**Hand-over after the visit: six-axis robot arm for machine tending**

The customer is a specialist maker of loading equipment for machine tools. It sells through dealers, who install the machines and look after them. It wants its own floor-standing, six-axis jointed-arm robot, in the middle of the price range, at 400 a year. The control cabinet is a separate job.

What the arm must do:
- Carry 20 kg, with the centre of mass up to 100 mm beyond the tool face.
- Take 400 N downward at the tool face anywhere in its reach, for short spells.
- Reach at least 1,400 mm from the column's axis to the wrist centre.
- Swing through at least 300° about the column, and tip the tool at least 100° either way.
- Turn at 120°/s or more on the three large axes and 250°/s on the three at the wrist.
- Return to a point within ±0.1 mm.

What it must fit:
- Tools to ISO 9409-1-80-6-M8.
- A 700 x 600 mm floor plate, sockets included, with M16 anchors.
- The dealers' hoists: 280 kg at most.
- Three-phase 400 V, 4 kW.
- Coolant mist and splashes: IP54.

What the dealers ask for:
- If power fails, the arm holds its load. After weeks unplugged it still knows its position.
- If a large axis runs into its end at full speed, the repair is a cheap part and not a main piece of the arm.
- Moving cables can be changed without opening the arm.
- There are places above the elbow to screw on a gripper's valves.

The customer turns, mills, cuts gears, laser cuts, bends, welds and paints in house. It buys from foundries, forges, moulders, heat treaters, platers and electronics assemblers.

The designer's answer:

**What the load asks of each axis**

I start with the arm stretched out level. With 635 mm from shoulder to elbow, 660 mm to the wrist centre and 150 mm to the tool face, the payload hangs 1,545 mm from the shoulder: 20 x 9.81 x 1.545 = 303 Nm. The links add about 440 Nm by my estimate, so axis 2 holds some 740 Nm. Axis 3 holds about 296 Nm and axis 5 about 54 Nm. The 400 N case raises these to about 1,020, 440 and 65 Nm.

The shoulder stands 260 mm ahead of the column, so the reach is 260 + 635 + 661 = 1,556 mm.

**Holding up the shoulder**

A 3 kW motor of 9.5 Nm through a 161:1 cycloidal reducer gives 1,000 Nm continuously, the reducer's limit, and 2,500 Nm at peak. That carries the payload but spends three quarters of the continuous rating on standing still, and 400 N at full stretch just exceeds it. The choice is a larger drive or a counterbalance. A larger drive adds weight and current to every arm, so I balance.

A coil spring would have to rise from 1.7 to 2.8 kN over 172 mm, or 6.4 N/mm. In 10 mm wire and 100 mm across it needs 22 coils: 220 mm when closed, plus 172 mm of stroke, and there are only 350 mm between the pins. A bought hydraulic pull cylinder with a gas accumulator fits. Its 40 mm bore and 18 mm rod leave 1,002 mm², so 17 bar pulls with 1.7 kN on a 150 mm crank. As the arm sinks, the pressure rises. I expect about 400 Nm with the arm level, which leaves the drive 340 Nm to hold. The price is a gas charge to watch, so the charging valve has a gauge.

**One-sided arm, motors at the elbow**

A forked lower arm would need a second bearing on the side where motors 2 and 3 lie. The reducers' own bearings take tilting moment, so the arm stands on one side, bolted to both output carriers.

The wrist motors could sit in the wrist. At 1.7 kg each, three of them 660 mm out would load axis 3 with 33 Nm, and their cables would have to pass axis 4. I put them in the elbow housing and drive through three concentric shafts. No cable then goes beyond the elbow, and axis 4 turns ±350°. The cost is belts, mitre gears and some lost motion.

The innermost shaft is 10 mm thick and turns at 4,170 rpm when axis 6 does 500°/s. Held only at its ends, 546 mm apart, it would whirl at about 4,050 rpm. A bush halfway leaves spans under 285 mm and lifts that to about 15,000.

**The other drives**

- Axis 1: 2 kW, a 24:80 spur pair and a hollow 36.75:1 cycloidal reducer, 122.5:1 in all, for 660 Nm. The hollow centre takes the cables.
- Axis 3: 1.5 kW at 126:1, for 412 Nm, the reducer's rating. The 400 N case exceeds this for short spells, within its peak of 1,029 Nm.
- Axes 4 and 5: 400 W each through 80:1 strain wave reducers, for 74 and 70 Nm.
- Axis 6: 400 W at 50:1, for 33 Nm.

A second bearing in the forearm's mouth, at least 60 mm ahead of reducer 4's own, shares the wrist's tilting moment. I estimate 420 Nm at axis 3's peak, so 420 / 0.06 = 7 kN on each.

**Castings and what bolts to them**

At 400 a year, dies for such large hollow housings would not pay, and weldments would need many fitted plates. I use cored sand castings, mostly with 1 to 1.5° of draft and 3 mm of stock on machined faces. The base is grey iron. Its coned deck, 14 mm thick, is stiffened by a ring and eight ribs, because tilt at the foot is magnified at the tool. The turret is ductile iron. Lower arm, elbow housing, forearm, wrist housing and tilting body are A356, heat treated to T6; the first three have walls of 7 or 8 mm over most of their length. At axis 3's peak the forearm's 130/116 mm tube sees only 1,029 Nm / 79,000 mm³ = 13 MPa, against a fatigue strength near 60.

Nine M12 screws hold the lower arm to reducer 2. Each pulls with about 65 kN, and its head covers 111 mm²: 585 MPa on aluminium that yields near 180. A 4 mm steel ring under the heads spreads this over some 390 mm²: 170 MPa, just under yield, which a static contact pressure may reach. Axes 3 and 5 have such rings too. Each reducer's output is centred by a pilot and clocked by one diamond pin, and friction carries the torque: on axis 2, 9 x 65 kN x 0.12 x 45 mm = 3,160 Nm against a peak of 2,500.

Shafts, hubs and pins are turned from bar or tube; hub covers and hatches are laser cut. Motors, reducers, mitre gears, bearings, belts, seals and the cylinder are bought.

**When an axis hits its end**

Axes 1 to 3 have soft steel pins in polyurethane sleeves, about a degree past their ranges. They should bend before the castings break. For axis 1 I estimate 560 J, which a 25 mm pin takes at 26 kN in 22 mm. It is drawn out by a thread in its head, through a hatch in the turret's table. The elbow's pin has a thinner stem and can be punched out.

**Cables**

Six cables enter by three different sockets, lie in a coil in the base and rise through a 50 mm bore. Two conduits then loop from turret to elbow outside the arm, held by an outrigger. Each keeps to its own plane, so axes 2 and 3 bend it and do not twist it. Each has a plug at both ends, so a dealer swaps it from outside.

**Building and servicing**

Reducer 1 goes under the turret, and both are lowered onto the base. Motors 1 and 2, the lower arm and the counterbalance follow. The elbow is built on the bench with forearm, shafts and motors, then bolted to the arm's head; the wrist comes after it. The elbow belts are checked through a hatch and tightened by sliding their motors. The wrist belts have eccentric idlers under the side covers. The gear rooms have grease plugs.

**Check against the brief**

- 20 kg at 100 mm: met on torque; axis 5 needs 54 of its 70 Nm.
- 400 N: met on torque, for short spells; axis 3 runs above its continuous rating.
- Reach: met, 1,556 mm against 1,400.
- Swing and tip: met, 340° and ±120° for 300° and ±100°.
- Speed: to be tested. The gearing is laid out for 140°/s or more on the large axes and 330°/s or more at the wrist. The motors then turn at 3,300 to 4,400 rpm, above their rated 3,000, so the torque left there has to be calculated.
- ±0.1 mm: to be tested. The spur pair has 0.16 mm of backlash: 0.16 / 80 / 36.75 x 1,556 = 0.085 mm at the wrist centre. Reducers, belts and mitre gears add their own lost motion, which must be summed from makers' data.
- Tool face: met for bolt circle, dowel, recess diameter and outside. The rim is turned to the standard's 100 mm, because tools that centre there would not fit over a wider one, such as 116 mm. It lies 11 mm further in than the tilting body's underside, so the gauge that masters axis 6 has one pin longer by that much.
- Floor plate: met, about 595 x 490 mm with sockets and six M16 holes.
- Mass: I budget 230 kg, and it may come out nearer 250. Whether that stays inside 280 isn't shown: the pieces must be added up, and the arm weighed.
- 4 kW: to be tested. Axes 2 and 3 lifting at full speed take about 1.7 kW before losses, but the motors add up to 7.7 kW, so the controller must limit shared peaks. The 400 V is met: all six motors are rated for it.
- IP54: to be tested. Joints have seals, O-rings or sealant, and the hollows drain outward. The turret's open 8 mm sump drain and the two water outlets under the base's foot need filters against dust.
- Power failure: met. Brake 2 holds 16 x 161 = 2,580 Nm, and the tightest case, axis 5, has 1.5 x 80 = 120 Nm against 54. Two lithium cells keep the encoders' turn counts: 0.3 mA takes 50 mAh a week, of some 2,000 in an AA cell.
- Crash repair: to be tested. By estimate the pins yield before the castings on axes 1 to 3. Axis 2's pins are bonded in behind the lower arm, which must come off first. They still need a puller's thread like axis 1's. The elbow pin's boss has a thin margin, an estimated 155 MPa against 180, and needs a deeper seat with a longer shank in it. Axis 5 has no buffer and ends on the wrist housing, whose strength there is still to be worked out.
- Cables: met for the outer loop, but the cells feed the encoders of axes 3 to 6 through it, so these need mastering again after a change of the signal conduit. Missed for the harness through axis 1, which needs the base, the shoulder cover and the turret's socket box opened. Outside, it would need a loop round the column, at the cost of swing or floor space, so I ask the customer: may dealers open all three for this one harness?
- Valve mountings: met, two pads with two M6 threads each.
- Cost: not costed. Castings and bought parts must be quoted to show a mid-range price.

The model that follows has the axis 1 harness inside, with no loop round the column. The customer's answer on it holds up the release.

design.py (build123d, millimetres) builds the pieces and their assembly, and ends with product, the parts list, where each made piece names the folder of its shop programs. Its other words: bodies: what moves as one, the first standing still; joins: how the copies of a body hold; joints: a tree, each at 0 in the pose drawn; loops: pins that close a linkage; couples: gears, screws, belts and cables; cables: drawn only; order: each copy with the way it comes from, and how far; show: about six seconds of the product at work; stands: false if it is held, hung or bolted down; mounted: what a wall, door or bench holds; yearly: how many are made in a year; spec: the ratings, loads, sizes and flows of such a product; drives: what moves each axis; tools: tool points with their payload. Part 1 of 6:

FILE: design.py
"""Six-axis industrial arm for 20 kg, with an in-line wrist and a hydropneumatic counterbalance."""

import math
from bisect import bisect
from functools import cache
from itertools import accumulate
from types import SimpleNamespace as Sizes
from typing import NamedTuple

from build123d import *


# ---------------------------------------------------------------- axes and links
SHOULDER_X, SHOULDER_Z = 260, 525  # axis 2, from axis 1 and from the floor
ARM_LENGTH = 635  # axis 2 to axis 3
ELBOW_OFFSET = 30  # axis 4 over axis 3
FOREARM_LENGTH = 660  # axis 3 to the wrist centre
HAND_LENGTH = 150  # wrist centre to the tool face
FOREARM_Z = SHOULDER_Z + ARM_LENGTH + ELBOW_OFFSET
FLOOR = Vector(0, 0, 0)  # origin of base and turret
SHOULDER = Vector(SHOULDER_X, 0, SHOULDER_Z)  # origin of the lower arm
ELBOW = Vector(SHOULDER_X, 0, FOREARM_Z)  # origin of elbow housing and forearm
WRIST = ELBOW + (FOREARM_LENGTH, 0, 0)  # origin of wrist housing and tilting body

# ---------------------------------------------------------------- shop standards
DRAFT = 1.5  # degrees, on castings
SLOPE = math.tan(math.radians(DRAFT))
STOCK = 3  # on cast faces that are machined
LEAD_IN = 0.5  # chamfer on seats and spigots
EDGE_BREAK = 0.5  # chamfer round the cut faces that a hand meets
SLIP = 0.04  # a spigot under its seat
SEAT = 0.012  # a bearing's interference on its shaft: k5 (half of it at 10 mm)
PLAY = 0.02  # an outer ring slides into its H7 seat, so that nothing is pressed through the balls
TIGHT = 0.014  # an outer ring that turns under its load is pressed into an N6 seat
FLOAT = 1  # a floating bearing's seat is so much deeper than the bearing is wide
PRESS = 0.03  # a steel hub's interference on its shaft
DRILL_POINT, LONG_POINT = math.tan(math.radians(20)), math.tan(math.radians(31))  # 140 degree carbide drills, and long or large ones of 118 degrees
PITCH = {3: 0.5, 4: 0.7, 5: 0.8, 6: 1, 8: 1.25, 10: 1.5, 12: 1.75, 14: 1.5, 18: 1.5, 20: 1.5, 25: 1.5, 32: 1.5, 36: 1.5}
TAP_DRILL = {3: 2.5, 4: 3.3, 5: 4.2, 6: 5, 8: 6.8, 10: 8.5, 12: 10.2, 14: 12.5, 18: 16.5, 20: 18.5, 25: 23.5, 32: 30.5, 36: 34.5}
CLEARANCE = {3: 3.4, 4: 4.5, 5: 5.5, 6: 6.6, 8: 9, 10: 11, 12: 13.5}
HEAD = {3: (5.5, 2.5), 4: (7, 3), 5: (8.5, 4), 6: (10, 5), 8: (13, 6), 10: (16, 8), 12: (18, 10)}  # ISO 4762: head, key
WASHER = Sizes(bore=8.4, d=16, thick=1.6)  # ISO 7089, hardened, for M8
WAY = {"+X": Vector(1, 0, 0), "-X": Vector(-1, 0, 0), "+Y": Vector(0, 1, 0), "-Y": Vector(0, -1, 0), "+Z": Vector(0, 0, 1), "-Z": Vector(0, 0, -1)}
UPRIGHT = (Align.CENTER, Align.CENTER, Align.MIN)
CUT = Mode.SUBTRACT


# ---------------------------------------------------------------- sketches and features
def facing(side, at=(0, 0, 0)):
    """The plane through a point that looks toward that side."""
    return Plane(Vector(at), x_dir=WAY["+Y" if side[1] == "X" else "+X"], z_dir=WAY[side])


def opposite(side):
    return {"+": "-", "-": "+"}[side[0]] + side[1]


def polar(radius, angle):
    return radius * math.cos(math.radians(angle)), radius * math.sin(math.radians(angle))


def circle_of(side, centre, diameter, count, first=None):
    """Evenly spaced points; they straddle the plane's x axis, which is left for a dowel."""
    first = 180 / count if first is None else first
    return [facing(side, centre).from_local_coords(polar(diameter / 2, first + 360 * k / count)) for k in range(count)]


def outline(plane, corners):
    """A closed sketch through corners (x, y) or (x, y, fillet radius)."""
    with BuildSketch(plane) as sketch:
        Polygon(*[c[:2] for c in corners], align=None)
        for x, y, *radius in corners:
            if radius:
                fillet(sketch.vertices().sort_by_distance((x, y, 0))[0], radius[0])
    return sketch.sketch


def mirrored(half):
    """Corners of a shape that is symmetric about its y axis."""
    return [*half, *[(-x, *rest) for x, *rest in half[::-1] if x]]


def turned(corners, plane=Plane.XY, mode=Mode.ADD):
    """Revolves corners (radius, height) about the plane's normal."""
    revolve(outline(Plane(plane.origin, plane.x_dir, -plane.y_dir), corners), Axis(plane.origin, plane.z_dir), mode=mode)


def raised(corners, plane, height, taper=0, mode=Mode.ADD):
    """Extrudes corners along the plane's normal."""
    face = outline(plane, corners).face()
    face = face if face.normal_at().dot(plane.z_dir) * height > 0 else Face(face.wrapped.Complemented())
    extrude(face, abs(height), taper=taper, mode=mode)


def pad(plane, length, width, radius, height, draft=DRAFT, mode=Mode.ADD):
    """A drafted block with round corners, standing on the plane."""
    lean = abs(height) * math.tan(math.radians(draft))
    with BuildSketch(plane) as foot:
        RectangleRounded(length, width, radius)
    with BuildSketch(plane.offset(height)) as top:
        RectangleRounded(length - 2 * lean, width - 2 * lean, radius - lean)
    loft([foot.sketch, top.sketch], ruled=True, mode=mode)


def rod(diameter, start, end, plane=Plane.XY, mode=Mode.ADD):
    """A cylinder along the plane's normal."""
    with Locations(plane.offset(min(start, end)).location):
        Cylinder(diameter / 2, abs(end - start), align=UPRIGHT, mode=mode)


def block(low, high, mode=Mode.ADD):
    with Locations(Vector(low)):
        Box(*(Vector(high) - Vector(low)), align=(Align.MIN,) * 3, mode=mode)


def section(x, z0, z1, half, fullness):
    """The outline of a cast body across x; both halves lean in from the parting at y = 0."""
    middle, high, lean, edges = (z0 + z1) / 2, (z1 - z0) / 2, 2 * SLOPE * half, []
    for way in (1, -1):
        turns = [k * math.pi / 400 for k in range(401)]
        rise = [abs(math.sin(t)) ** (2 / fullness) if 0 < k < 400 else 0 for k, t in enumerate(turns)]
        fine = [Vector(x, way * half * r, middle + (high - lean * r) * math.copysign(abs(math.cos(t)) ** (2 / fullness), math.cos(t))) for t, r in zip(turns, rise)]
        run = [0, *accumulate((b - a).length for a, b in zip(fine, fine[1:]))]
        spots = [(bisect(run, s := run[-1] * k / 12) - 1, s) for k in range(1, 12)]
        points = [fine[0], *(fine[i] + (fine[i + 1] - fine[i]) * ((s - run[i]) / (run[i + 1] - run[i])) for i, s in spots), fine[-1]]
        ends = [Vector(0, way * end * half, -lean).normalized() * (run[-1] / 12) for end in (1, -1)]
        edges.append(Edge.make_spline(points, ends, parameters=list(range(13)), scale=False))
    return Wire(edges)


def lofted(rows, wall=0, mode=Mode.ADD):
    """A smooth body through rows (x, bottom, top, half width, fullness), or the room inside its wall."""
    add(Solid.make_loft([section(x, z0 + wall, z1 - wall, half - wall, n) for x, z0, z1, half, n in rows]), mode=mode)


class Cut(NamedTuple):
    """A machined feature. kind: face, rim, pocket, seat, deep seat, spigot, sink, drill, countersunk, ream or tap; side: where the tool comes from;
    at: its mouths; span: the straight lengths of an oblong one; band: how wide the metal lies inside its edge (outside, on a spigot)."""

    name: str
    kind: str
    side: str
    at: list
    d: float
    depth: float
    span: tuple = (0, 0)
    band: float = 0
    point: float = DRILL_POINT

    @property
    def drilled(self):
        """Depth of the drill's full diameter."""
        return self.depth + {"tap": 3 * PITCH.get(self.d, 0), "ream": 0.6}.get(self.kind, 0)


def faced(name, side, at, d, span=(0, 0), band=0, kind="face", stock=2 * STOCK + 2):
    """Clears the stock over a finished face."""
    return Cut(name, kind, side, [Vector(at) + WAY[side] * stock], d, stock, span, band)


def rim(name, side, *at):
    """Breaks the outline of the cut face that lies level with each point and nearest to it."""
    return Cut(name, "rim", side, [Vector(p) for p in at], 0, EDGE_BREAK)


def rim_outlines(part, cut):
    level = part.faces().filter_by(facing(cut.side)).filter_by(lambda face: abs((face.center() - cut.at[0]).dot(WAY[cut.side])) < 0.01)
    return [level.sort_by_distance(p)[0].outer_wire() for p in cut.at]


def hole_profile(cut):
    r, deep = cut.d / 2, -cut.depth
    if cut.kind in ("drill", "tap", "ream"):
        core, step = (TAP_DRILL[cut.d] / 2, [(r, deep), (TAP_DRILL[cut.d] / 2, deep)]) if cut.kind == "tap" else (r, [])
        point = core * cut.point if core <= 12.5 else 0
        return [(0, 0), (r, 0), *step, (core, -cut.drilled), (0, -cut.drilled - point)]
    if cut.kind == "countersunk":
        return [(0, 0), (cut.band / 2, 0), (r, r - cut.band / 2), (r, deep), (0, deep)]
    if cut.kind == "seat":
        return [(0, 0), (r + LEAD_IN, 0), (r, -LEAD_IN), (r, deep), (0, deep)]
    if cut.kind == "spigot":
        return [(r - LEAD_IN, 0), (r + cut.band, 0), (r + cut.band, deep), (r, deep), (r, -LEAD_IN)]
    return [(0, 0), (r, 0), (r, deep), (0, deep)]


@cache
def cutter(kind, d, depth, span, band, point):
    with BuildPart() as tool:
        if any(span):
            with BuildSketch():
                if all(span):
                    RectangleRounded(span[0] + d, span[1] + d, d / 2)
                else:
                    SlotCenterToCenter(max(span), d, rotation=0 if span[0] else 90)
            extrude(amount=-depth)
        else:
            turned(hole_profile(Cut("", kind, "+Z", [], d, depth, span, band, point)))
    return tool.part


def machined(cuts):
    """Cuts each feature of the list from the piece that is being built."""
    add([cutter(c.kind, c.d, c.depth, c.span, c.band, c.point).solid().moved(facing(c.side, p).location) for c in cuts for p in c.at], mode=CUT)


class Turning(NamedTuple):
    """A turned shape along z: corners (radius, z) outside and inside, and grooves (diameter, from, to)."""

    outside: list
    inside: list = ()
    grooves: list = ()
    inside_grooves: list = ()


def steps(start, *runs, way=1, edge=LEAD_IN):
    """Corners of runs (diameter, end), with a chamfer at both ends; way: 1 outside, -1 inside."""
    corners, z = [], start
    for d, end in runs:
        corners, z = [*corners, (d / 2, z), (d / 2, end)], end
    (r0, z0), (r1, z1) = corners[0], corners[-1]
    return [(r0 - way * edge, z0), (r0, z0 + edge), *corners[1:-1], (r1, z1 - edge), (r1 - way * edge, z1)]


def lathed(shape):
    ends = [(0, shape.outside[0][1]), (0, shape.outside[-1][1])]
    turned([*shape.outside, *(shape.inside or ends)[::-1]])
    for d, start, end in shape.grooves:
        turned([(d / 2, start), (d, start), (d, end), (d / 2, end)], mode=CUT)
    for d, start, end in shape.inside_grooves:
        rod(d, start, end, mode=CUT)


def keyway(width, reach, start, end):
    """A slot in a hub, along its +x side."""
    block((0, -width / 2, start), (reach, width / 2, end), CUT)


class Screws(NamedTuple):
    """A set of screws: at is under their heads, which look toward side; grip is what they pass before their thread, a washer included."""

    d: int
    length: int
    side: str
    at: list
    grip: float
    origin: Vector = FLOOR
    standard: str = "ISO4762"
    washer: float = 0

    def under(self, depth):
        return [Vector(p) - WAY[self.side] * depth for p in self.at]

    def tapped(self, name):
        return Cut(name, "tap", self.side, self.under(self.grip), self.d, self.length - self.grip + 2 * PITCH[self.d])

    def passing(self, name, from_below=False, beyond=1):
        side, mouths = (opposite(self.side), self.under(self.grip)) if from_below else (self.side, self.under(0))
        return Cut(name, "drill", side, mouths, CLEARANCE[self.d], self.grip + beyond)

    def countersunk(self, name):
        return Cut(name, "countersunk", self.side, self.at, CLEARANCE[self.d], self.grip + 1, band=round(2.24 * self.d + 0.2, 1))

    def sunk(self, name, depth):
        return Cut(name, "sink", self.side, self.under(-depth), (WASHER.d if self.washer else HEAD[self.d][0]) + 1, depth + self.washer)


# Each joint face is centred by its pilot and clocked by a diamond pin. The pin's shank is pressed in up to the head, with the head's two lands facing along the
# bolt circle, so that the pin takes up errors in its distance from the pilot; the preloaded screws carry the torque
DIAMOND = Sizes(step=2, lands={5: 1, 6: 1, 8: 1.6, 10: 2.5}, flank=30, over=0.01, under=0.01)  # the shank, a step thinner, is ground over size to m6, the head under size to g6; lands by diameter


class Dowel(NamedTuple):
    """A diamond pin across a joint face: its shank is pressed into the piece behind the face, and its head, d across, points toward side."""

    d: int
    length: int
    side: str
    at: Vector
    origin: Vector = FLOOR

    def hole(self, side):
        """For the head."""
        return Cut("dowel hole", "ream", side, [self.at], self.d, self.length / 2 + 1)

    def seat(self, side):
        """For the shank."""
        return self.hole(side)._replace(d=self.d - DIAMOND.step)


def dowel_on(side, centre, diameter, d, length, origin=FLOOR):
    return Dowel(d, length, side, circle_of(side, centre, diameter, 1, 0)[0], origin)


# ---------------------------------------------------------------- bought drives
# AC servos, IP65, with a shaft seal, a spring brake that 24 V lifts, and a 17-bit multi-turn encoder; lengths from the flange face.
MOTOR_1 = Sizes(name="AC servo motor 400 V 2 kW 6.4 Nm with 24 V 16 Nm brake and absolute encoder", frame=130, flange=12, pilot=110, pcd=145, screw=8, shaft=22, reach=40, key=6, stator=95, brake=(110, 33), encoder=(76, 26), plug=26, grams=(5200, 2100, 1400, 300))
MOTOR_2 = Sizes(**{**vars(MOTOR_1), "name": "AC servo motor 400 V 3 kW 9.5 Nm with 24 V 16 Nm brake and absolute encoder", "stator": 115, "grams": (6600, 2700, 1400, 300)})
MOTOR_3 = Sizes(name="AC servo motor 400 V 1.5 kW 4.8 Nm with 24 V 8 Nm brake and absolute encoder", frame=100, flange=10, pilot=95, pcd=115, screw=8, shaft=19, reach=40, key=6, stator=92, brake=(86, 30), encoder=(60, 24), plug=22, grams=(3400, 1300, 800, 200))
WRIST_MOTOR = Sizes(name="AC servo motor 400 V 400 W 1.27 Nm with 24 V 1.5 Nm brake and absolute encoder", frame=60, flange=6, pilot=50, pcd=70, screw=5, shaft=14, reach=30, key=5, stator=72, brake=(56, 32), encoder=(48, 22), plug=12, grams=(850, 380, 370, 100))
PILOT_LENGTH, SHAFT_SHOULDER = 3, 4
# Cycloidal reducers; heights from the carrier's output face.
CYCLO_1 = Sizes(name="hollow cycloidal reducer, 980 Nm, ratio 36.75", ratio=36.75, d=250, pcd=233, count=12, screw=10, spigot=199, flange=(24, 48), height=60, carrier=160, out_pcd=123, out_count=9, out_screw=12, out_depth=22, dowel=10, bore=71, gear=72, cranks=124, grams=(6000, 8400, 740, 740))
CYCLO_2 = Sizes(name="cycloidal reducer, 1000 Nm, ratio 161", ratio=161, d=189, pcd=175, count=16, screw=8, spigot=160, flange=(23, 45), height=60, carrier=120, out_pcd=90, out_count=9, out_screw=12, out_depth=22, dowel=8, bore=30, gear=16, cranks=80, grams=(3500, 5800, 560, 120))
CYCLO_3 = Sizes(name="cycloidal reducer, 412 Nm, ratio 126", ratio=126, d=159, pcd=145, count=16, screw=6, spigot=130, flange=(18, 36), height=50, carrier=100, out_pcd=76, out_count=9, out_screw=10, out_depth=19, dowel=6, bore=24, gear=16, cranks=62, grams=(1800, 3300, 480, 220))
CARRIER_PILOT, CASE_START = 4, 6
# Strain wave reducers with crossed roller output bearings; heights from the output face.
WAVE_4 = Sizes(name="hollow strain wave reducer size 25, 82 Nm, ratio 80", ratio=80, d=110, pcd=101, count=12, nose=90, flange=(14, 24), back=(90, 56), shaft=38, output=82, out_pcd=68, out_count=8, out_screw=5, out_depth=10, grams=(700, 430, 330, 250))
WAVE_5 = Sizes(name="flat strain wave reducer size 32, 83 Nm, ratio 80", ratio=80, d=112, pcd=104, count=12, nose=94, flange=(34, 40), back=(60, 40.6), shaft=14, output=78, out_pcd=42, out_count=8, out_screw=6, out_depth=12, grams=(600, 610, 330, 340))
WAVE_6 = Sizes(name="strain wave reducer size 20, 33 Nm, ratio 50", ratio=50, d=93, pcd=82, count=8, nose=70, flange=(33, 42), back=(54, 72), shaft=14, output=54, out_pcd=36, out_count=6, out_screw=5, out_depth=10, grams=(550, 250, 150, 150))
WAVE_SCREW, WAVE_DOWEL, WAVE_RING = 4, 5, 21  # case screws, the output's dowel, and what the O-ring in a closed output lies round
CORD = Sizes(d=1.5, groove=2.3, depth=1.15, free=0.5, land=4)  # O-rings in face grooves, round a pilot or a bore: squeezed by 23 %
INPUT_GRIP = 10  # of the screw that draws an input gear onto its motor

# ---------------------------------------------------------------- base
# The deck is a cone that falls from the reducer's boss to the wall; a ring under the boss and ribs that are deepest there carry the tilting moment.
# Each 1000 Nm tilt the boss by 0.2 mrad and stress the iron to 20 MPa: 40 MPa in work and 70 in an emergency stop, against a fatigue limit of 100
BASE = Sizes(foot=241, foot_edge=14, skirt=58, drum=205, top=280, wall=8, deck=(229, 211), deck_thick=14, boss=88, boss_under=215, ring=(79, 92), rib=12, rib_z=(160, 180), ribs=8,
             lug=244, lug_length=156, lug_height=40, lug_inside=200, notch=(24, 12))
DECK_HOLES = Sizes(d=8, r=155, z=222, boss=20, angles=(0, 45, 135, 225, 270, 315))  # they hold the base on the mill and are plugged afterwards
DRAIN = Sizes(d=8, tray=(-14, 36), tray_z=217, outlet=32, outlet_depth=4, outlets=(45, 135), sump=(166, 312))  # water leaves the tray over the deck, the foot and the turret's column on the far side
GREASE_WAY = Sizes(at=Vector(10.5, BASE.drum - 4, 224), plug=(14, 8), step=100, d=10, rib=22, riser=5, riser_y=31)  # from the bore of reducer 1 out through the wall
BOX = Sizes(face=-240, width=230, z=(52, 200), wall=14)  # the connector box at the rear
ANCHOR = Sizes(out=224, apart=72, hole=18, seat=32, dowel=12)  # two M16 anchors in each lug that the connector box leaves free
HOOD = Sizes(plate=11, face=-322, width=200, z=(120, 186), wall=6, breather=(-308, 132))
SOCKETS = {  # thread, thread for the plug, pins in each ring, where the key stands, place on the hood, conduit: no plug fits another socket
    "Motor": Sizes(d=32, sleeve=35, pins=(9, 3), key=120, hood=-45),
    "Power": Sizes(d=36, sleeve=40, pins=(16, 10), key=0, hood=10, conduit=21),
    "Signal": Sizes(d=25, sleeve=27, pins=(16, 10), key=0, hood=65, conduit=16),
}
SOCKET_HEIGHT, PLUG_BODY = 26, Sizes(start=10, nut=34, grip=36, end=50)  # the nut along the socket's axis, the conduit fitting across it
SOCKET_THREAD = 14
EARTH = Sizes(at=Vector(BOX.face, 88, 92), boss=16, ring=10, thick=1, barrel=(7, 17), wire=4)  # on the hood's bare joint face
CYCLO_1_Z = 233
CABLE_TUBE = Sizes(d=56, bore=50, flange=84, flange_thick=5, pcd=70, top=362)
BOARD = Sizes(length=150, width=48, thick=1.6, holes=(140, 38), hole=3.2, z=94, post=8, outlet=(62, 0, 1.6), cells=(9.5, -9.5), pegs=[(-2.75, -6), (-49.25, 6)], peg=2.6)
# A split bar across the hood's mouth grips the sheaths of the six cables, so that neither twist nor weight reaches their crimps; it comes out with the hood
RELIEF = Sizes(width=164, z=(139, 182), thick=20, screws=140, screw_z=174, boss=(16, 20, 26))
FLOOR_PAN = Sizes(d=426, thick=3, top=6, pcd=414, screws=4)  # under the four lugs: the harness lies on it, and water runs off its rim

# ---------------------------------------------------------------- turret
TABLE = Sizes(r=241, z=(284, 304), boss=128, cone_foot=132, cone_top=84, top=390, cowl=70, chamber=95, deck=(331, 352), well=315)
# The centre gear runs between the reducer's bearing below and a 6814 in the turret's deck above
GEAR_1 = Sizes(module=2, pinion=24, wheel=80, width=16, z=312, hub=114, pilot=5, bore=60, shoulder=75, pcd=102, backlash=0.08)
MOTOR_1_AT = Vector(0, GEAR_1.module * (GEAR_1.pinion + GEAR_1.wheel) / 2, TABLE.deck[1])
DRUM = Sizes(r=151, near=-85, far=69, wall=8, front_wall=13, lip=133, pedestal=98, chamber=150, chamber_end=-56, pcd=282)
COLUMN = [(70, 296), (200, 296), (300, 385), (260, 525), (128, 590), (72, 400, 40)]
COLUMN_ROOM = [(136, 308, 4), (196, 308, 6), (285, 390), (260, 500), (134, 578), (82, 400, 30), (82, 352, 5), (108, 350, 5), (112, 318, 5)]
COLUMN_Y, CABLE_PORT = (-55, 62), Sizes(d=40, z=470, x=(88, 108), lanes=[(10, -7, -6), (6, 5, 8)])
FIXTURE = Sizes(hole=6.6, table=(210, (45, 100, 135, 200, 260, 320)), drum=(238, 6, 30))  # holes that hold the turret on the mill
CYCLO_2_Y = DRUM.near - CYCLO_2.flange[1]
MOTOR_2_AT = SHOULDER + (0, -18, 0)
DOME = [(150, 0), (150, 9, 2), (131, 9, 4), (100, 43, 60), (66, 71, 40), (46, 95, 8), (0, 95)]  # shoulder cover, from the drum's far face
DOME_INSIDE = [(0, 90), (44, 90, 5), (62, 68, 40), (96, 39, 60), (128, 4, 3), (129, -STOCK - 1)]

CLAMP = Sizes(d=76, room=64, foot=TABLE.deck[1], legs=14, thick=10, screws=108)  # caps the cable tube and holds the harness where it leaves
LANES = [(10, -6, 16), (6, 6, 15), (10, 15, -7), (6, 16, 5), (15, -15, 0), (11, -2, -16)]  # diameter and place of each cable in the tube
HOOD_LANES = [(SOCKETS[name].hood + y, sum(HOOD.z) / 2 + z) for name, y, z in (("Motor", 0, -6), ("Signal", 7, -2), ("Motor", 0, 6), ("Signal", 5, 6), ("Power", 0, 0), ("Signal", -5, 1))]  # and in the bar
# Pins of ductile steel in buffer sleeves stop axes 1 to 3 about a degree past their ranges. They stand in blind holes, bend in a crash, and are then renewed
# Axis 1: the pin stands in the base and meets a lug under the turret. It yields at 26 kN, and takes the laden arm's 560 J at full speed and reach in 22 mm, or 7 degrees.
CRASH = Sizes(d=25, length=100, sunk=45, boss=62, sleeve=35, at=Vector(-168, 0, 225), lug=(40, 18, 24), puller=(10, 14))
# It stands in grease, and the table shuts it in. With axis 1 at zero it is seen through a window in the table, and drawn out by the thread in its head, even when bent
CRASH_HATCH = Sizes(at=Vector(CRASH.at.X, 0, TABLE.z[1] - 2), width=56, length=112, corner=10, thick=3, window=(42, 78), screws=96)
# Axis 2: two pins in the drum meet the arm's crank boss. They yield at 35 to 50 kN: 300 J take 7 mm.
STOP = Sizes(d=20, length=60, sunk=36, boss=40, floor=12, sleeve=30, stretch=0.4, drum=132, angles=(66, 258))
STOP_WEB = Sizes(length=44, width=32, corner=4)  # joins each pin's boss to the reducer's ring, which feeds it as the casting freezes
# Axis 3: a pin under the elbow meets two ears on the arm's head. Its thin stem yields at 19 to 27 kN: 110 J take 5 mm. Its thick shank then stresses the aluminium
# to 155 MPa, against a yield of 180, and is driven out through a hole in the floor of its seat.
ELBOW_PIN = Sizes(d=30, shank=46, stem=16, root=2, length=80, sunk=56, boss=62, sleeve=22, place=(124, 242), punch=(8, 9))
EAR = Sizes(radii=(95, 133), middles=(ELBOW_PIN.place[1] - 140, ELBOW_PIN.place[1] - 80), half=9.5, face=-81)
STOPS = [facing("-Y", SHOULDER + (0, DRUM.near + 1, 0)).from_local_coords(polar(STOP.drum, a)) for a in STOP.angles]
# A closed box on the turret's far side, screwed to a plate on the column, carries the outlets for the loop that leads to the elbow.
# The two trunks pass two clamps on the table and enter it through glands
BRACKET = Sizes(at=Vector(183, COLUMN_Y[1], 345), thick=8, screws=(-45, 45))
TURRET_BOX = Sizes(length=54, height=144, depth=59, wall=3, lid=6, screws=(40, 130), sockets={"Power": 36, "Signal": -6}, glands={"Power": (-13, -41), "Signal": (14, -41)}, gland=20)
TRUNK_CLAMP = Sizes(length=48, width=20, height=28, z=TABLE.z[1] - 4.5, seat=52, lanes={"Power": -12, "Signal": 12}, places=[(-135, 108, 90), (-5, 213, 0)])

# ---------------------------------------------------------------- counterbalance
# Oil on the rod's side of the piston pulls the arm upright. Charged to 17 bar with the arm upright, it gives 250 Nm at 45 degrees and 400 Nm at 90,
# against 380 Nm of the empty and 505 Nm of the laden arm with its forearm hanging; a fast stroke raises the pressure to 45 bar.
# The oil port lies against the gland. The piston reaches it at 122 degrees, well after the stop pin has taken a crash at 117
BALANCER = Sizes(y=-150, distance=500, tilt=12, crank=150, pin=18, journal=22, head=32, collar=28, eye=70, eye_width=24, rod_eye=40, barrel=50, bore=40, rod=18, start=30, cap=6, end=322, gland=18, piston=18, port=301, bar=45)
BOTTLE = Sizes(d=66, height=63, start=10, end=248, band=(150, 185), neck=18, thread=12)
MANIFOLD = Sizes(x=290, length=60, width=48, foot=27, top=90, screws=(46, 34), passage=6)
PIPE = Sizes(d=12, wall=1.5, height=111)  # straight from end to end: an elbow turns the corner
UNION = Sizes(thread=18, stub=(13, 24), seat=17, nut=22, nut_span=(16, 31), body=17, bore=8)  # DIN 2353 12L, from the middle of a fitting
# Every port has a bonded seal. The gas leaves the bottle along its axis, by a banjo that swivels, so that the bottle is screwed home wherever it stops
PORT = Sizes(d=14, thread=12, seal=1.5, seals={14: 22, 18: 26}, banjo=24, banjo_width=22, head=(19, 6), collar=(19, 3))
VALVE = Sizes(x=276, foot=(28, 5), screw=19, slide=4, gauge=(23, 14))  # stands on the manifold, under one screw in a slot; its gauge shows a loss of gas or oil
CRANK = Vector(-polar(BALANCER.crank, BALANCER.tilt)[0], 0, -polar(BALANCER.crank, BALANCER.tilt)[1])  # the rod's pin, from axis 2
PIVOT = SHOULDER + CRANK * (BALANCER.distance / BALANCER.crank)
LUG = Sizes(y=(-123, -93), boss=44, face=-137, corners=[(-92, 296), (-200, 384, 20), (-200, 449, 27), (-257, 449, 27), (-257, 400, 20), (-226, 372, 12), (-226, 332, 6), (-178, 296)],
            gusset=[(-120, 297), (-20, 297), (-70, 388, 12), (-210, 400), (-210, 360)], gusset_thick=9)
LEVER = Sizes(y=-179, thick=20, pin=20, bolts=[(-93, -26), (-82, -50)], corners=[(-64, -42, 4), (-86, -72, 6), (-166, -92, 14), (-198, -50, 14), (-172, 22, 16), (-146, 22, 10), (-116, -10, 10), (-84, -12, 6)])

# ---------------------------------------------------------------- lower arm
ARM = Sizes(parting=-125, inner=-112, wall=8, hub=112, hub_face=-178, flange=162, flange_face=-87, head=103, head_outer=97, head_face=-165, head_inner=-79, ridge=25, gate=44, scoop=(90, 122), head_scoop=77, hub_wall=16, head_wall=14, crank_boss=52, facet=(127, -113))
BEAM = [(0, 112, 106, -201, -313), (125, 111, 105, -203, -311), (515, 97, 89, -232, -299), (ARM_LENGTH, 102, 95, -228, -299)]  # height, half widths at parting and chamfer, chamfer, ridge
NECK_LINE = [(-165, 606), (-197, 578), (-212, 530), (-300, 465)]
HEEL_LINE = [(-313, 127), (-215, 40), (-178, -8)]
ROD_FLAT = Sizes(r=101, angle=234, width=110)  # under the hub: the counterbalance's rod stays clear of it while the stop takes a crash
# Cast on the beam's outer side: two pads on the ridge, the upper between two cross ribs, and two slim ribs on the front chamfer; x, z, width, height, top
ARM_PADS = [(0, 187, 36, 44, -312), (0, 265, 36, 40, -309), (0, 245, 46, 7, -312), (0, 285, 46, 7, -311), (36, 185, 4, 36, -298), (44, 185, 4, 36, -288)]
HUB_COVER = Sizes(d=146, thick=4, pcd=130, opening=116, screws=6)
# Steel rings spread the full preload of the output screws of axes 2, 3 and 5 over the aluminium, to 170 MPa at most
LOAD_RINGS = {
    "Load ring": Sizes(d=114, bore=66, thick=4, screws="Carrier 2 screw"),
    "Head load ring": Sizes(d=100, bore=52, thick=4, screws="Carrier 3 screw"),
    "Hand load ring": Sizes(d=53, bore=30, thick=2, screws="Output 5 screw"),
}
ARM_HATCH = Sizes(z=270, length=200, width=104, rim=16, thick=8, face=-110)
HUB_TAPER = (120, 210)  # radii between which the hub's wall thins out inside the beam; it reaches the hatch's frame, and feeds it as the casting freezes
# An outrigger on the hatch holds the loop clear of all that moves: 315 below axis 3, where the forearm never comes, and beyond shoulder cover and motor 1
OUTRIGGER = Sizes(z=300, thick=20, foot=72, screws=44, tip=-365, end=168, width=44)
CONDUIT_CLAMP = Sizes(length=44, width=24, height=60, screws=30, heading=110)
LOOP_PLANES = {"Power": 185, "Signal": 215}  # each conduit keeps to its own plane across axes 2 and 3, so that they only bend it
HEAD_AT = Vector(0, 0, ARM_LENGTH)

# ---------------------------------------------------------------- elbow housing and forearm
HOUSING_ROWS = [(-140, -135, 145, 60, 5), (-110, -134, 140, 60, 4.8), (-80, -132, 135, 60, 4.6), (-50, -129, 130, 60, 4.4), (-25, -126, 125, 61, 4.2), (25, -116, 113, 62, 3.8), (70, -98, 95, 64, 3),
                (120, -78, 79, 66, 2.3), (170, -69, 70, 68, 2), (215, -68, 68, 68, 2), (255, -69, 69, 69, 2)]
HOUSING = Sizes(rear=-135, front=261, wall=8, end_wall=12, front_wall=20, collar=73, collar_width=10, barrel=114, barrel_y=(-76, 22), chamber=116, chamber_end=-49, partition=-40, opening=(94, 228), bulkhead=9, slot=(56, 206), far=73, bore=56, pcd=72)
TOP_PADS = [(-78, 145, 44, 32), (4, 121, 56, 24), (104, 100, 44, 32), (165, 73, 12, 12)]  # x, top, length, width: seats for a user's equipment
AXIS_3 = Vector(0, 0, -ELBOW_OFFSET)
CYCLO_3_Y = HOUSING.barrel_y[0] - CYCLO_3.flange[1]
MOTOR_3_AT = AXIS_3 + (0, HOUSING.far, 0)
ELBOW_BELT = 75  # centres of a 270-5M belt
MOTOR_4_AT, MOTOR_5_AT, MOTOR_6_AT = Vector(-34, 0, ELBOW_BELT), Vector(-52, 0, -ELBOW_BELT), Vector(-80, 0, 0)
MOTOR_PLATE = Sizes(width=85, height=60, thick=8, corner=8, screws=(73, 38), slide=7, seat=(87, 68))  # motors 4 and 5 slide on it to tighten their belts
BRIDGE = Sizes(x=(18, 32), height=54)  # carries the outer drive tube
JUNCTION = Sizes(at=Vector(-96, HOUSING.far, -40), length=64, height=110, depth=56, wall=3, lid=6, screws=(50, 96), hole=36, sockets={"Power": 19, "Signal": -25}, lane=18, outlets=[(8, -8), (5, 9)])
BELT_HATCH = Sizes(at=Vector(6, 62, 56), length=66, height=58, corner=6, thick=3, wall=15, window=(44, 36), screws=(56, 48))  # both elbow belts are seen and their tension is measured through it
ELBOW_STOP = facing("-Y", AXIS_3 + (0, HOUSING.barrel_y[0], 0)).from_local_coords(polar(*ELBOW_PIN.place))
REAR_COVER = Sizes(wall=5, boss=18, screws=[(y, z) for y in (-29, 29) for z in (126, -123)], grip=10)
REAR_FLANGE = Sizes(thick=5, window=(92, 222), corner=14)  # inside the cover's mouth: it carries the sealant where the cover's corners overhang the rounded housing
REAR_COVER_HALF = [(41, 180), (42, 116, 3), (60, 105, 3), (60, 54, 3), (50, 49, 3), (50, 30, 3), (61, 22, 3), (61, -22, 3), (50, -30, 3), (50, -49, 3), (60, -54, 3), (60, -105, 3), (42, -116, 3), (41, -160)]
REAR_COVER_SIDE = [(-132, -137), (-132, 145), (-180, 161, 30), (-210, 161, 4), (-216, 100, 100), (-216, -137, 6)]
FOREARM = Sizes(end=440, wall=7, flange=14, spigot=5, corners=[(65, 250), (65, 320, 80), (70.5, 378, 20), (72, 384, 3), (72, 446)])

# ---------------------------------------------------------------- wrist
# Reducer 4 lies deep in the forearm, and the neck runs in a ball bearing in the forearm's mouth, 62 ahead of the reducer's own:
# the wrist's 420 Nm of tilting moment at the peak of axis 3 become 7 kN on each, against static ratings of 18 kN and more
WAVE_4_X = FOREARM.end - 64
NECK = Sizes(d=130, rear=FOREARM.end + 1 - FOREARM_LENGTH, front=-175, spigot=54, spigot_end=-166, screws=(50, 86), stem=96, shoulder=107, step=2, bore=50, passage=26, land=3, grip=52)
FORK = Sizes(r=62, rear=-162, gap=52, floor=65, face=80, top=60, clear=68, swing=120, pocket=80, chamber=48, room=32, grip=30, screws=[(x, z) for x in (-150, -92, -35) for z in (-53, 53)])
WRIST_BELT = 114.8  # centres that leave 0.4 of a 350-5M belt to its idler
CROSS_AT = Vector(-WRIST_BELT, 0, 0)
SIDE_COVER = Sizes(height=19, rear_height=15, crease=-66, flat=46, nose=(20, 17), edge=6, wall=4, room=88, grip=5)
TILT_ROWS = [(0, -63, 63, 47, 4), (26, -64, 64, 47, 3.8), (52, -64, 64, 48, 3.3), (76, -61, 61, 50, 2.6), (90, -57, 57, 54, 2.1), (105, -55, 55, 55, 2)]
TILT = Sizes(r=64, half=48.5, face=50, pad=84, front=100, bore=54, wall=9, room=50, boss=(66, -29, 12))
TILT_RIBS = [(68, 6, 14, 70, 50.5), (80, 0, 24, 56, 49.5)]  # on both flanks: x, z, length, height, top
WAVE_5_Y = FORK.floor - WAVE_5.flange[0]
WAVE_6_X = 126
FLANGE = Sizes(d=100, thick=12, neck=(103, 94), recess=50, recess_depth=6, pcd=80, holes=6, thread=8, dowel=8)  # ISO 9409-1-80-6-M8
FLANGE_PLUG = Sizes(d=20, length=10, bore=17)  # DIN 906: shuts the grease room of reducer 6

# ---------------------------------------------------------------- wrist transmission
# All ball bearings are greased for life and sealed on both sides (2RS), but for the 6814, which runs in the grease of axis 1.
BEARINGS = {"6800": (10, 19, 5), "6803": (17, 26, 5), "6805": (25, 37, 7), "6814": (70, 90, 10), "6815": (75, 95, 10), "6820": (100, 125, 13), "6900": (10, 22, 6), "6903": (17, 30, 7)}
THIN_SECTION = 70  # from this bore on
# Every shaft leaves its grease room through a lip seal: shaft, seat, width
SEALS = {"Axis 1 seal": (CABLE_TUBE.d, 70, 8), "Axis 3 seal": (CYCLO_3.gear, 28, 7), "Neck seal": (20, 30, 7), "Hub seal": (10, 17, 3), "Cross seal": (12, 19, 5)}
# The fast lips run on hard tracks, ground without lead: the cross shafts' collars are induction hardened, and the middle tube carries a bought ring.
SEAL_RING = (17, SEALS["Neck seal"][0], 16)
KEY = Sizes(width=3, length=10, sunk=1.8, hub=1.4)  # DIN 6885 A
SMALL_BEVEL, LARGE_BEVEL = Sizes(module=1.25, teeth=20, face=5), Sizes(module=1.5, teeth=28, face=7)
BEVEL = Sizes(back=33, hub=18, pin=3, pin_at=29, key=26.5, backlash=0.03)  # distances from the cones' apex; each gear has half of the backlash
# Each bevel lies against a shim, and that against an inner ring alone. Shims of 0.6 to 1.4, in steps of 0.05, set the tooth contact and the backlash: the keyed gears
# slide on their shafts until an end screw clamps them, the bevel hub is pressed up to its shim, and on the plain inner shaft the bearing is pressed up behind the pinned gear.
SHIM = Sizes(d=13, thick=1, range=0.4)
BEVEL_WASHER, BEVEL_SCREWS = (4.3, 13, 2), {"Small bevel": (4, 20), "Large bevel": (4, 12)}
BEVEL_HUB = Sizes(start=19, seat=24, gear_hub=32, bore=20, d=28, tube=43, set_screw=47, collar=50, nose=20.5, end=54)  # pressed on the middle tube and into its gear; a dog screw backs up each fit
PULLEY = Sizes(teeth=24, d=37, width=11, flange=42, flange_thick=1.5, disc=2, hub=14, belt_width=9, belt_thick=1.7)
GROOVE = Sizes(depth=2.2, radius=1.6, flank=6, tip=0.5)  # HTD 5M, ISO 13050
CROSS = Sizes(d=10, pulley=9.99, collar=SEALS["Cross seal"][0], start=18.5, near=BEVEL.back + SHIM.thick, bearing=66, teeth=76.5, key=80, end=87, play=0.1)  # heights from the bevels' apex
CARTRIDGE = Sizes(d=46, lip=32, passage=16, flange=66, flange_thick=5, pcd=56, boss=30, end=73)
IDLER = Sizes(d=27.5, hub=17, foot=20, at=(52, 8.75), throw=4, top=88.5)  # turned about its screw, it takes up 0 to 1.1 of belt
COUPLING = Sizes(d=24, x=(-74, -37))  # fast on the inner shaft, it floats on the motor's key
SET_SCREW, DOG, DISC_SCREW = (4, 6), (2.5, 2), (4, 10)
END_WASHER = {8: (8.4, 30, 3), 5: (5.3, 22, 2)}
TRUNNION = Sizes(flange=81, flange_thick=3, pcd=65)
WAVE_4_TAIL = WAVE_4.back[1] + 8  # the length of its hollow input shaft
OUTER_TUBE = Sizes(d=25, stock=26, bore=20, rear=-7.5, front=WAVE_4_X + 4, set_screw=8, key=WAVE_4_X - 36)  # along the forearm, from axis 3
MIDDLE_TUBE = Sizes(d=17, stock=18, bore=12, rear=-36, key=-25, bush=(240, 12), front=FOREARM_LENGTH - WRIST_BELT - BEVEL_HUB.tube - SHIM.range)
INNER_SHAFT = Sizes(d=10, rear=-49, key=-42.5, front=FOREARM_LENGTH - WRIST_BELT - 12)
CLIPS = {17: (16.2, 1, 2.3, 3.8), 25: (23.9, 1.2, 3, 4.4), 30: (31.4, 1.2, 3, 4.8)}  # DIN 471 and 472: groove, thickness, band, lugs

# ---------------------------------------------------------------- screws and dowels
# Cap screws are of class 12.9. All screws are set with medium thread locker, which also seals them; grease plugs and the joint faces of covers, hatches and wrist get liquid sealant.
# The castings of A356 that carry load come from the foundry solution treated and aged, in T6.
CASE_1_Z = CYCLO_1_Z + CYCLO_1.flange[1]
BOX_Z = sum(BOX.z) / 2
BOX_SPAN = (BOX.width - BOX.wall, BOX.z[1] - BOX.z[0] - BOX.wall)
BALANCER_FRAME = Location(PIVOT + (0, BALANCER.y, 0), (0, -BALANCER.tilt, 0))
BRACKET_FRAME = facing("+Y", BRACKET.at).location * Rot(0, 0, -90)
CONDUIT_CLAMP_AT = Vector(OUTRIGGER.tip, OUTRIGGER.end, OUTRIGGER.z + OUTRIGGER.thick / 2)
CONDUIT_FRAME = facing("+Y", SHOULDER + CONDUIT_CLAMP_AT).location * Rot(0, 0, -90 - CONDUIT_CLAMP.heading)


def floating_seat(bearing):
    """Bore and depth for an outer ring that finds its own place."""
    return BEARINGS[bearing][1] + PLAY, BEARINGS[bearing][2] + FLOAT


def grid(side, centre, span, counts=(2, 2)):
    return [facing(side, centre).from_local_coords(p.position) for p in GridLocations(*[s / (n - 1) for s, n in zip(span, counts)], *counts).local_locations]


def motor_screws(motor, side, at, length, origin):
    return Screws(motor.screw, length, side, circle_of(side, at + WAY[side] * motor.flange, motor.pcd, 4), motor.flange, origin)


def case_screws(unit, side, seat, length, origin, d=None):
    grip = unit.flange[1] - unit.flange[0]
    return Screws(d or unit.screw, length, side, circle_of(side, Vector(seat) + WAY[side] * grip, unit.pcd, unit.count), grip, origin)


def output_screws(unit, side, face, grip, length, origin):
    return Screws(unit.out_screw, length, side, circle_of(side, Vector(face) + WAY[side] * grip, unit.out_pcd, unit.out_count), grip, origin)


def plate_screws(at):
    return Screws(5, 16, "-X", grid("-X", at, MOTOR_PLATE.screws), MOTOR_PLATE.thick, ELBOW)


def idler_screws(side):
    return Screws(4, 30, side, [facing(side, CROSS_AT).from_local_coords((IDLER.at[0] - IDLER.throw, IDLER.at[1], IDLER.top))], IDLER.top - FORK.floor, WRIST)


def cover_screws(at):
    return Screws(4, 12, "-Y", circle_of("-Y", at, HUB_COVER.pcd, HUB_COVER.screws), HUB_COVER.thick, SHOULDER, "ISO10642")


def side_screws(side):
    return Screws(4, 14, side, [Vector(x, 0, z) + WAY[side] * (FORK.face + SIDE_COVER.grip) for x, z in FORK.screws], SIDE_COVER.grip, WRIST)


def cartridge_screws(side):
    return Screws(4, 14, side, circle_of(side, CROSS_AT + WAY[side] * (FORK.floor + CARTRIDGE.flange_thick), CARTRIDGE.pcd, 4), CARTRIDGE.flange_thick, WRIST)


SCREWS = {
    "Carrier 1 screw": output_screws(CYCLO_1, "-Z", (0, 0, CYCLO_1_Z), CYCLO_1_Z - BASE.boss_under, 35, FLOOR),
    "Case 1 screw": case_screws(CYCLO_1, "-Z", (0, 0, CASE_1_Z), 40, FLOOR),
    "Cable tube screw": Screws(5, 14, "-Z", circle_of("-Z", (0, 0, BASE.boss_under - CABLE_TUBE.flange_thick), CABLE_TUBE.pcd, 4), CABLE_TUBE.flange_thick),
    "Centre gear screw": Screws(5, 20, "+Z", circle_of("+Z", (0, 0, GEAR_1.z + GEAR_1.width), GEAR_1.pcd, 6), GEAR_1.width - GEAR_1.pilot, standard="ISO10642"),
    "Hood screw": Screws(5, 20, "-X", grid("-X", (BOX.face - HOOD.plate, 0, BOX_Z), BOX_SPAN, (3, 2)), HOOD.plate),
    "Board screw": Screws(3, 6, "+X", grid("+X", (BOX.face + BOARD.post + BOARD.thick, 0, BOARD.z), BOARD.holes), BOARD.thick),
    "Earth screw": Screws(5, 10, "+X", [EARTH.at + (EARTH.thick, 0, 0)], EARTH.thick),
    "Strain relief screw": Screws(5, 30, "+X", [Vector(BOX.face + RELIEF.thick, way * RELIEF.screws / 2, RELIEF.screw_z) for way in (1, -1)], RELIEF.thick),
    "Floor pan screw": Screws(5, 12, "-Z", circle_of("-Z", (0, 0, FLOOR_PAN.top - FLOOR_PAN.thick), FLOOR_PAN.pcd, FLOOR_PAN.screws, 0), FLOOR_PAN.thick, standard="ISO7380"),
    "Clamp screw": Screws(5, 30, "+Z", [Vector(way * CLAMP.screws / 2, 0, CLAMP.foot + CLAMP.legs + CLAMP.thick) for way in (1, -1)], CLAMP.legs + CLAMP.thick),
    "Crash hatch screw": Screws(5, 12, "+Z", [CRASH_HATCH.at + (0, way * CRASH_HATCH.screws / 2, CRASH_HATCH.thick) for way in (1, -1)], CRASH_HATCH.thick),
    "Motor 1 screw": motor_screws(MOTOR_1, "+Z", MOTOR_1_AT, 20, FLOOR),
    "Motor 2 screw": motor_screws(MOTOR_2, "+Y", MOTOR_2_AT, 25, FLOOR),
    "Case 2 screw": case_screws(CYCLO_2, "-Y", SHOULDER + (0, DRUM.near, 0), 35, FLOOR),
    "Shoulder cover screw": Screws(5, 20, "+Y", circle_of("+Y", SHOULDER + (0, DRUM.far + DOME[1][1], 0), DRUM.pcd, 6), DOME[1][1], FLOOR, "ISO10642"),
    "Carrier 2 screw": output_screws(CYCLO_2, "-Y", (0, CYCLO_2_Y, 0), ARM.hub_wall + LOAD_RINGS["Load ring"].thick, 40, SHOULDER),
    "Carrier 3 screw": output_screws(CYCLO_3, "-Y", HEAD_AT + (0, CYCLO_3_Y, 0), ARM.head_wall + LOAD_RINGS["Head load ring"].thick, 35, SHOULDER),
    "Hub cover screw": cover_screws((0, ARM.hub_face, 0)),
    "Head cover screw": cover_screws(HEAD_AT + (0, ARM.head_face, 0)),
    "Lever screw": Screws(10, 40, "-Y", [Vector(x, LEVER.y - LEVER.thick, z) for x, z in LEVER.bolts], LEVER.thick, SHOULDER),
    "Hatch screw": Screws(5, 16, "+Y", grid("+Y", (0, ARM_HATCH.face + ARM_HATCH.thick, ARM_HATCH.z), (ARM_HATCH.width - ARM_HATCH.rim, ARM_HATCH.length - ARM_HATCH.rim), (2, 3)), ARM_HATCH.thick, SHOULDER),
    "Outrigger screw": Screws(8, 25, "-Y", [Vector(way * OUTRIGGER.screws / 2, ARM_HATCH.face, OUTRIGGER.z + OUTRIGGER.thick / 2) for way in (1, -1)], ARM_HATCH.thick, SHOULDER),
    "Conduit clamp screw": Screws(5, 70, "+Z", [Vector(way * CONDUIT_CLAMP.screws / 2, 0, CONDUIT_CLAMP.height) for way in (1, -1)], CONDUIT_CLAMP.height, CONDUIT_FRAME),
    "Bracket screw": Screws(8, 16, "+Y", [BRACKET.at + (x, BRACKET.thick, 0) for x in BRACKET.screws], BRACKET.thick, standard="ISO10642"),
    "Turret box screw": Screws(4, 10, "+Z", grid("+Z", (0, 0, BRACKET.thick + TURRET_BOX.wall), TURRET_BOX.screws), TURRET_BOX.wall, BRACKET_FRAME),
    "Trunk clamp screw": Screws(6, 35, "+Z", [Vector(x, y, TRUNK_CLAMP.z + TRUNK_CLAMP.height) for x, y, _ in TRUNK_CLAMP.places], TRUNK_CLAMP.height),
    "Belt hatch screw": Screws(4, 10, "+Y", grid("+Y", BELT_HATCH.at + (0, BELT_HATCH.thick, 0), BELT_HATCH.screws), BELT_HATCH.thick, ELBOW),
    "Valve screw": Screws(5, 12, "+Z", [Vector(VALVE.x + VALVE.screw, 0, MANIFOLD.top + VALVE.foot[1])], VALVE.foot[1], BALANCER_FRAME),
    "Manifold screw": Screws(5, 35, "+Z", grid("+Z", (MANIFOLD.x, 0, MANIFOLD.foot + 27), MANIFOLD.screws), 27, BALANCER_FRAME),
    "Pivot screw": Screws(8, 20, "+Y", [PIVOT + (0, LUG.y[1] + END_WASHER[8][2], 0)], END_WASHER[8][2] + 2),
    "Case 3 screw": case_screws(CYCLO_3, "-Y", AXIS_3 + (0, HOUSING.barrel_y[0], 0), 30, ELBOW),
    "Motor 3 screw": motor_screws(MOTOR_3, "+Y", MOTOR_3_AT, 22, ELBOW),
    "Motor 4 screw": motor_screws(WRIST_MOTOR, "-X", MOTOR_4_AT, 12, ELBOW),
    "Motor 5 screw": motor_screws(WRIST_MOTOR, "-X", MOTOR_5_AT, 12, ELBOW),
    "Motor 6 screw": motor_screws(WRIST_MOTOR, "-X", MOTOR_6_AT, 14, ELBOW),
    "Plate 4 screw": plate_screws(MOTOR_4_AT),
    "Plate 5 screw": plate_screws(MOTOR_5_AT),
    "Junction box screw": Screws(4, 10, "+Y", grid("+Y", JUNCTION.at + (0, JUNCTION.wall, 0), JUNCTION.screws), JUNCTION.wall, ELBOW),
    "Rear cover screw": Screws(5, 20, "-X", [Vector(HOUSING.rear - REAR_COVER.grip, y, z) for y, z in REAR_COVER.screws], REAR_COVER.grip, ELBOW),
    "Forearm screw": Screws(8, 30, "+X", circle_of("+X", (HOUSING.front + FOREARM.flange + WASHER.thick, 0, 0), HOUSING.pcd, 8), FOREARM.flange + WASHER.thick, ELBOW, washer=WASHER.thick),
    "Case 4 screw": case_screws(WAVE_4, "+X", (WAVE_4_X - WAVE_4.flange[1], 0, 0), 20, ELBOW, WAVE_SCREW),
    "Neck screw": output_screws(WAVE_4, "+X", (WAVE_4_X - FOREARM_LENGTH, 0, 0), NECK.grip, 60, WRIST),
    "Fork screw": Screws(8, 50, "+X", grid("+X", (NECK.front + FORK.grip + WASHER.thick, 0, 0), NECK.screws), FORK.grip + WASHER.thick, WRIST, washer=WASHER.thick),
    "Cartridge 5 screw": cartridge_screws("+Y"),
    "Cartridge 6 screw": cartridge_screws("-Y"),
    "Case 5 screw": case_screws(WAVE_5, "+Y", (0, FORK.floor, 0), 16, WRIST, WAVE_SCREW),
    "Output 5 screw": output_screws(WAVE_5, "-Y", (0, WAVE_5_Y, 0), TILT.wall + LOAD_RINGS["Hand load ring"].thick, 20, WRIST),
    "Trunnion screw": Screws(5, 30, "-Y", circle_of("-Y", (0, -FORK.floor - TRUNNION.flange_thick, 0), TRUNNION.pcd, 6), FORK.floor + TRUNNION.flange_thick - TILT.face, WRIST),
    "Case 6 screw": case_screws(WAVE_6, "+X", (WAVE_6_X - WAVE_6.flange[1], 0, 0), 18, WRIST, WAVE_SCREW),
    "Flange screw": output_screws(WAVE_6, "+X", (WAVE_6_X, 0, 0), 12, 20, WRIST),
    "Idler 5 screw": idler_screws("+Y"),
    "Idler 6 screw": idler_screws("-Y"),
    "Near cover screw": side_screws("-Y"),
    "Far cover screw": side_screws("+Y"),
}

DOWELS = {
    "Base dowel": dowel_on("+Z", (0, 0, CYCLO_1_Z), CYCLO_1.out_pcd, CYCLO_1.dowel, 20),
    "Hub dowel": dowel_on("+Y", (0, CYCLO_2_Y, 0), CYCLO_2.out_pcd, CYCLO_2.dowel, 16, SHOULDER),
    "Head dowel": dowel_on("+Y", HEAD_AT + (0, CYCLO_3_Y, 0), CYCLO_3.out_pcd, CYCLO_3.dowel, 12, SHOULDER),
    "Forearm dowel": dowel_on("+X", (HOUSING.front, 0, 0), HOUSING.pcd, 6, 12, ELBOW),
    "Fork dowel": dowel_on("+X", (NECK.front, 0, 0), 100, 6, 12, WRIST),
    "Neck dowel": dowel_on("-X", (WAVE_4_X - FOREARM_LENGTH, 0, 0), WAVE_4.out_pcd, WAVE_DOWEL, 10, WRIST),
    "Hand dowel": dowel_on("+Y", (0, WAVE_5_Y, 0), WAVE_5.out_pcd, WAVE_DOWEL, 10, WRIST),
    "Flange dowel": dowel_on("-X", (WAVE_6_X, 0, 0), WAVE_6.out_pcd, WAVE_DOWEL, 10, WRIST),
}
# Each gear room has a plug at either end, so that new grease crosses the gears and drives the old out; the strain wave reducers come greased for life
PLUG = Sizes(d=10, length=8, way=6, rib=18)
PLUGS = {  # side, place, origin, body
    "Axis 1 grease plug": ("+Z", Vector(30, -52, TABLE.deck[1]), FLOOR, "turret"),
    "Axis 2 grease plug": ("+Y", MOTOR_2_AT + (0, 0, 71), FLOOR, "turret"),
    "Axis 2 drain plug": ("-Y", Vector(0, CYCLO_2_Y - ARM.hub_wall, 0), SHOULDER, "arm"),
    "Axis 3 grease plug": ("-Z", Vector(30, -57, -138), ELBOW, "elbow"),
    "Axis 3 drain plug": ("-Y", HEAD_AT + (0, CYCLO_3_Y - ARM.head_wall, 0), SHOULDER, "arm"),
    "Wrist grease plug": ("+Z", Vector(-135, 0, FORK.top - 2), WRIST, "wrist"),
    "Wrist drain plug": ("-Z", Vector(-135, 0, 2 - FORK.top), WRIST, "wrist"),
    "Hand grease plug": ("-Z", Vector(45, 0, 1.5 - TILT.r), WRIST, "hand"),
    "Hand drain plug": ("-X", Vector(1.5 - TILT.r, 0, 0), WRIST, "hand"),
}
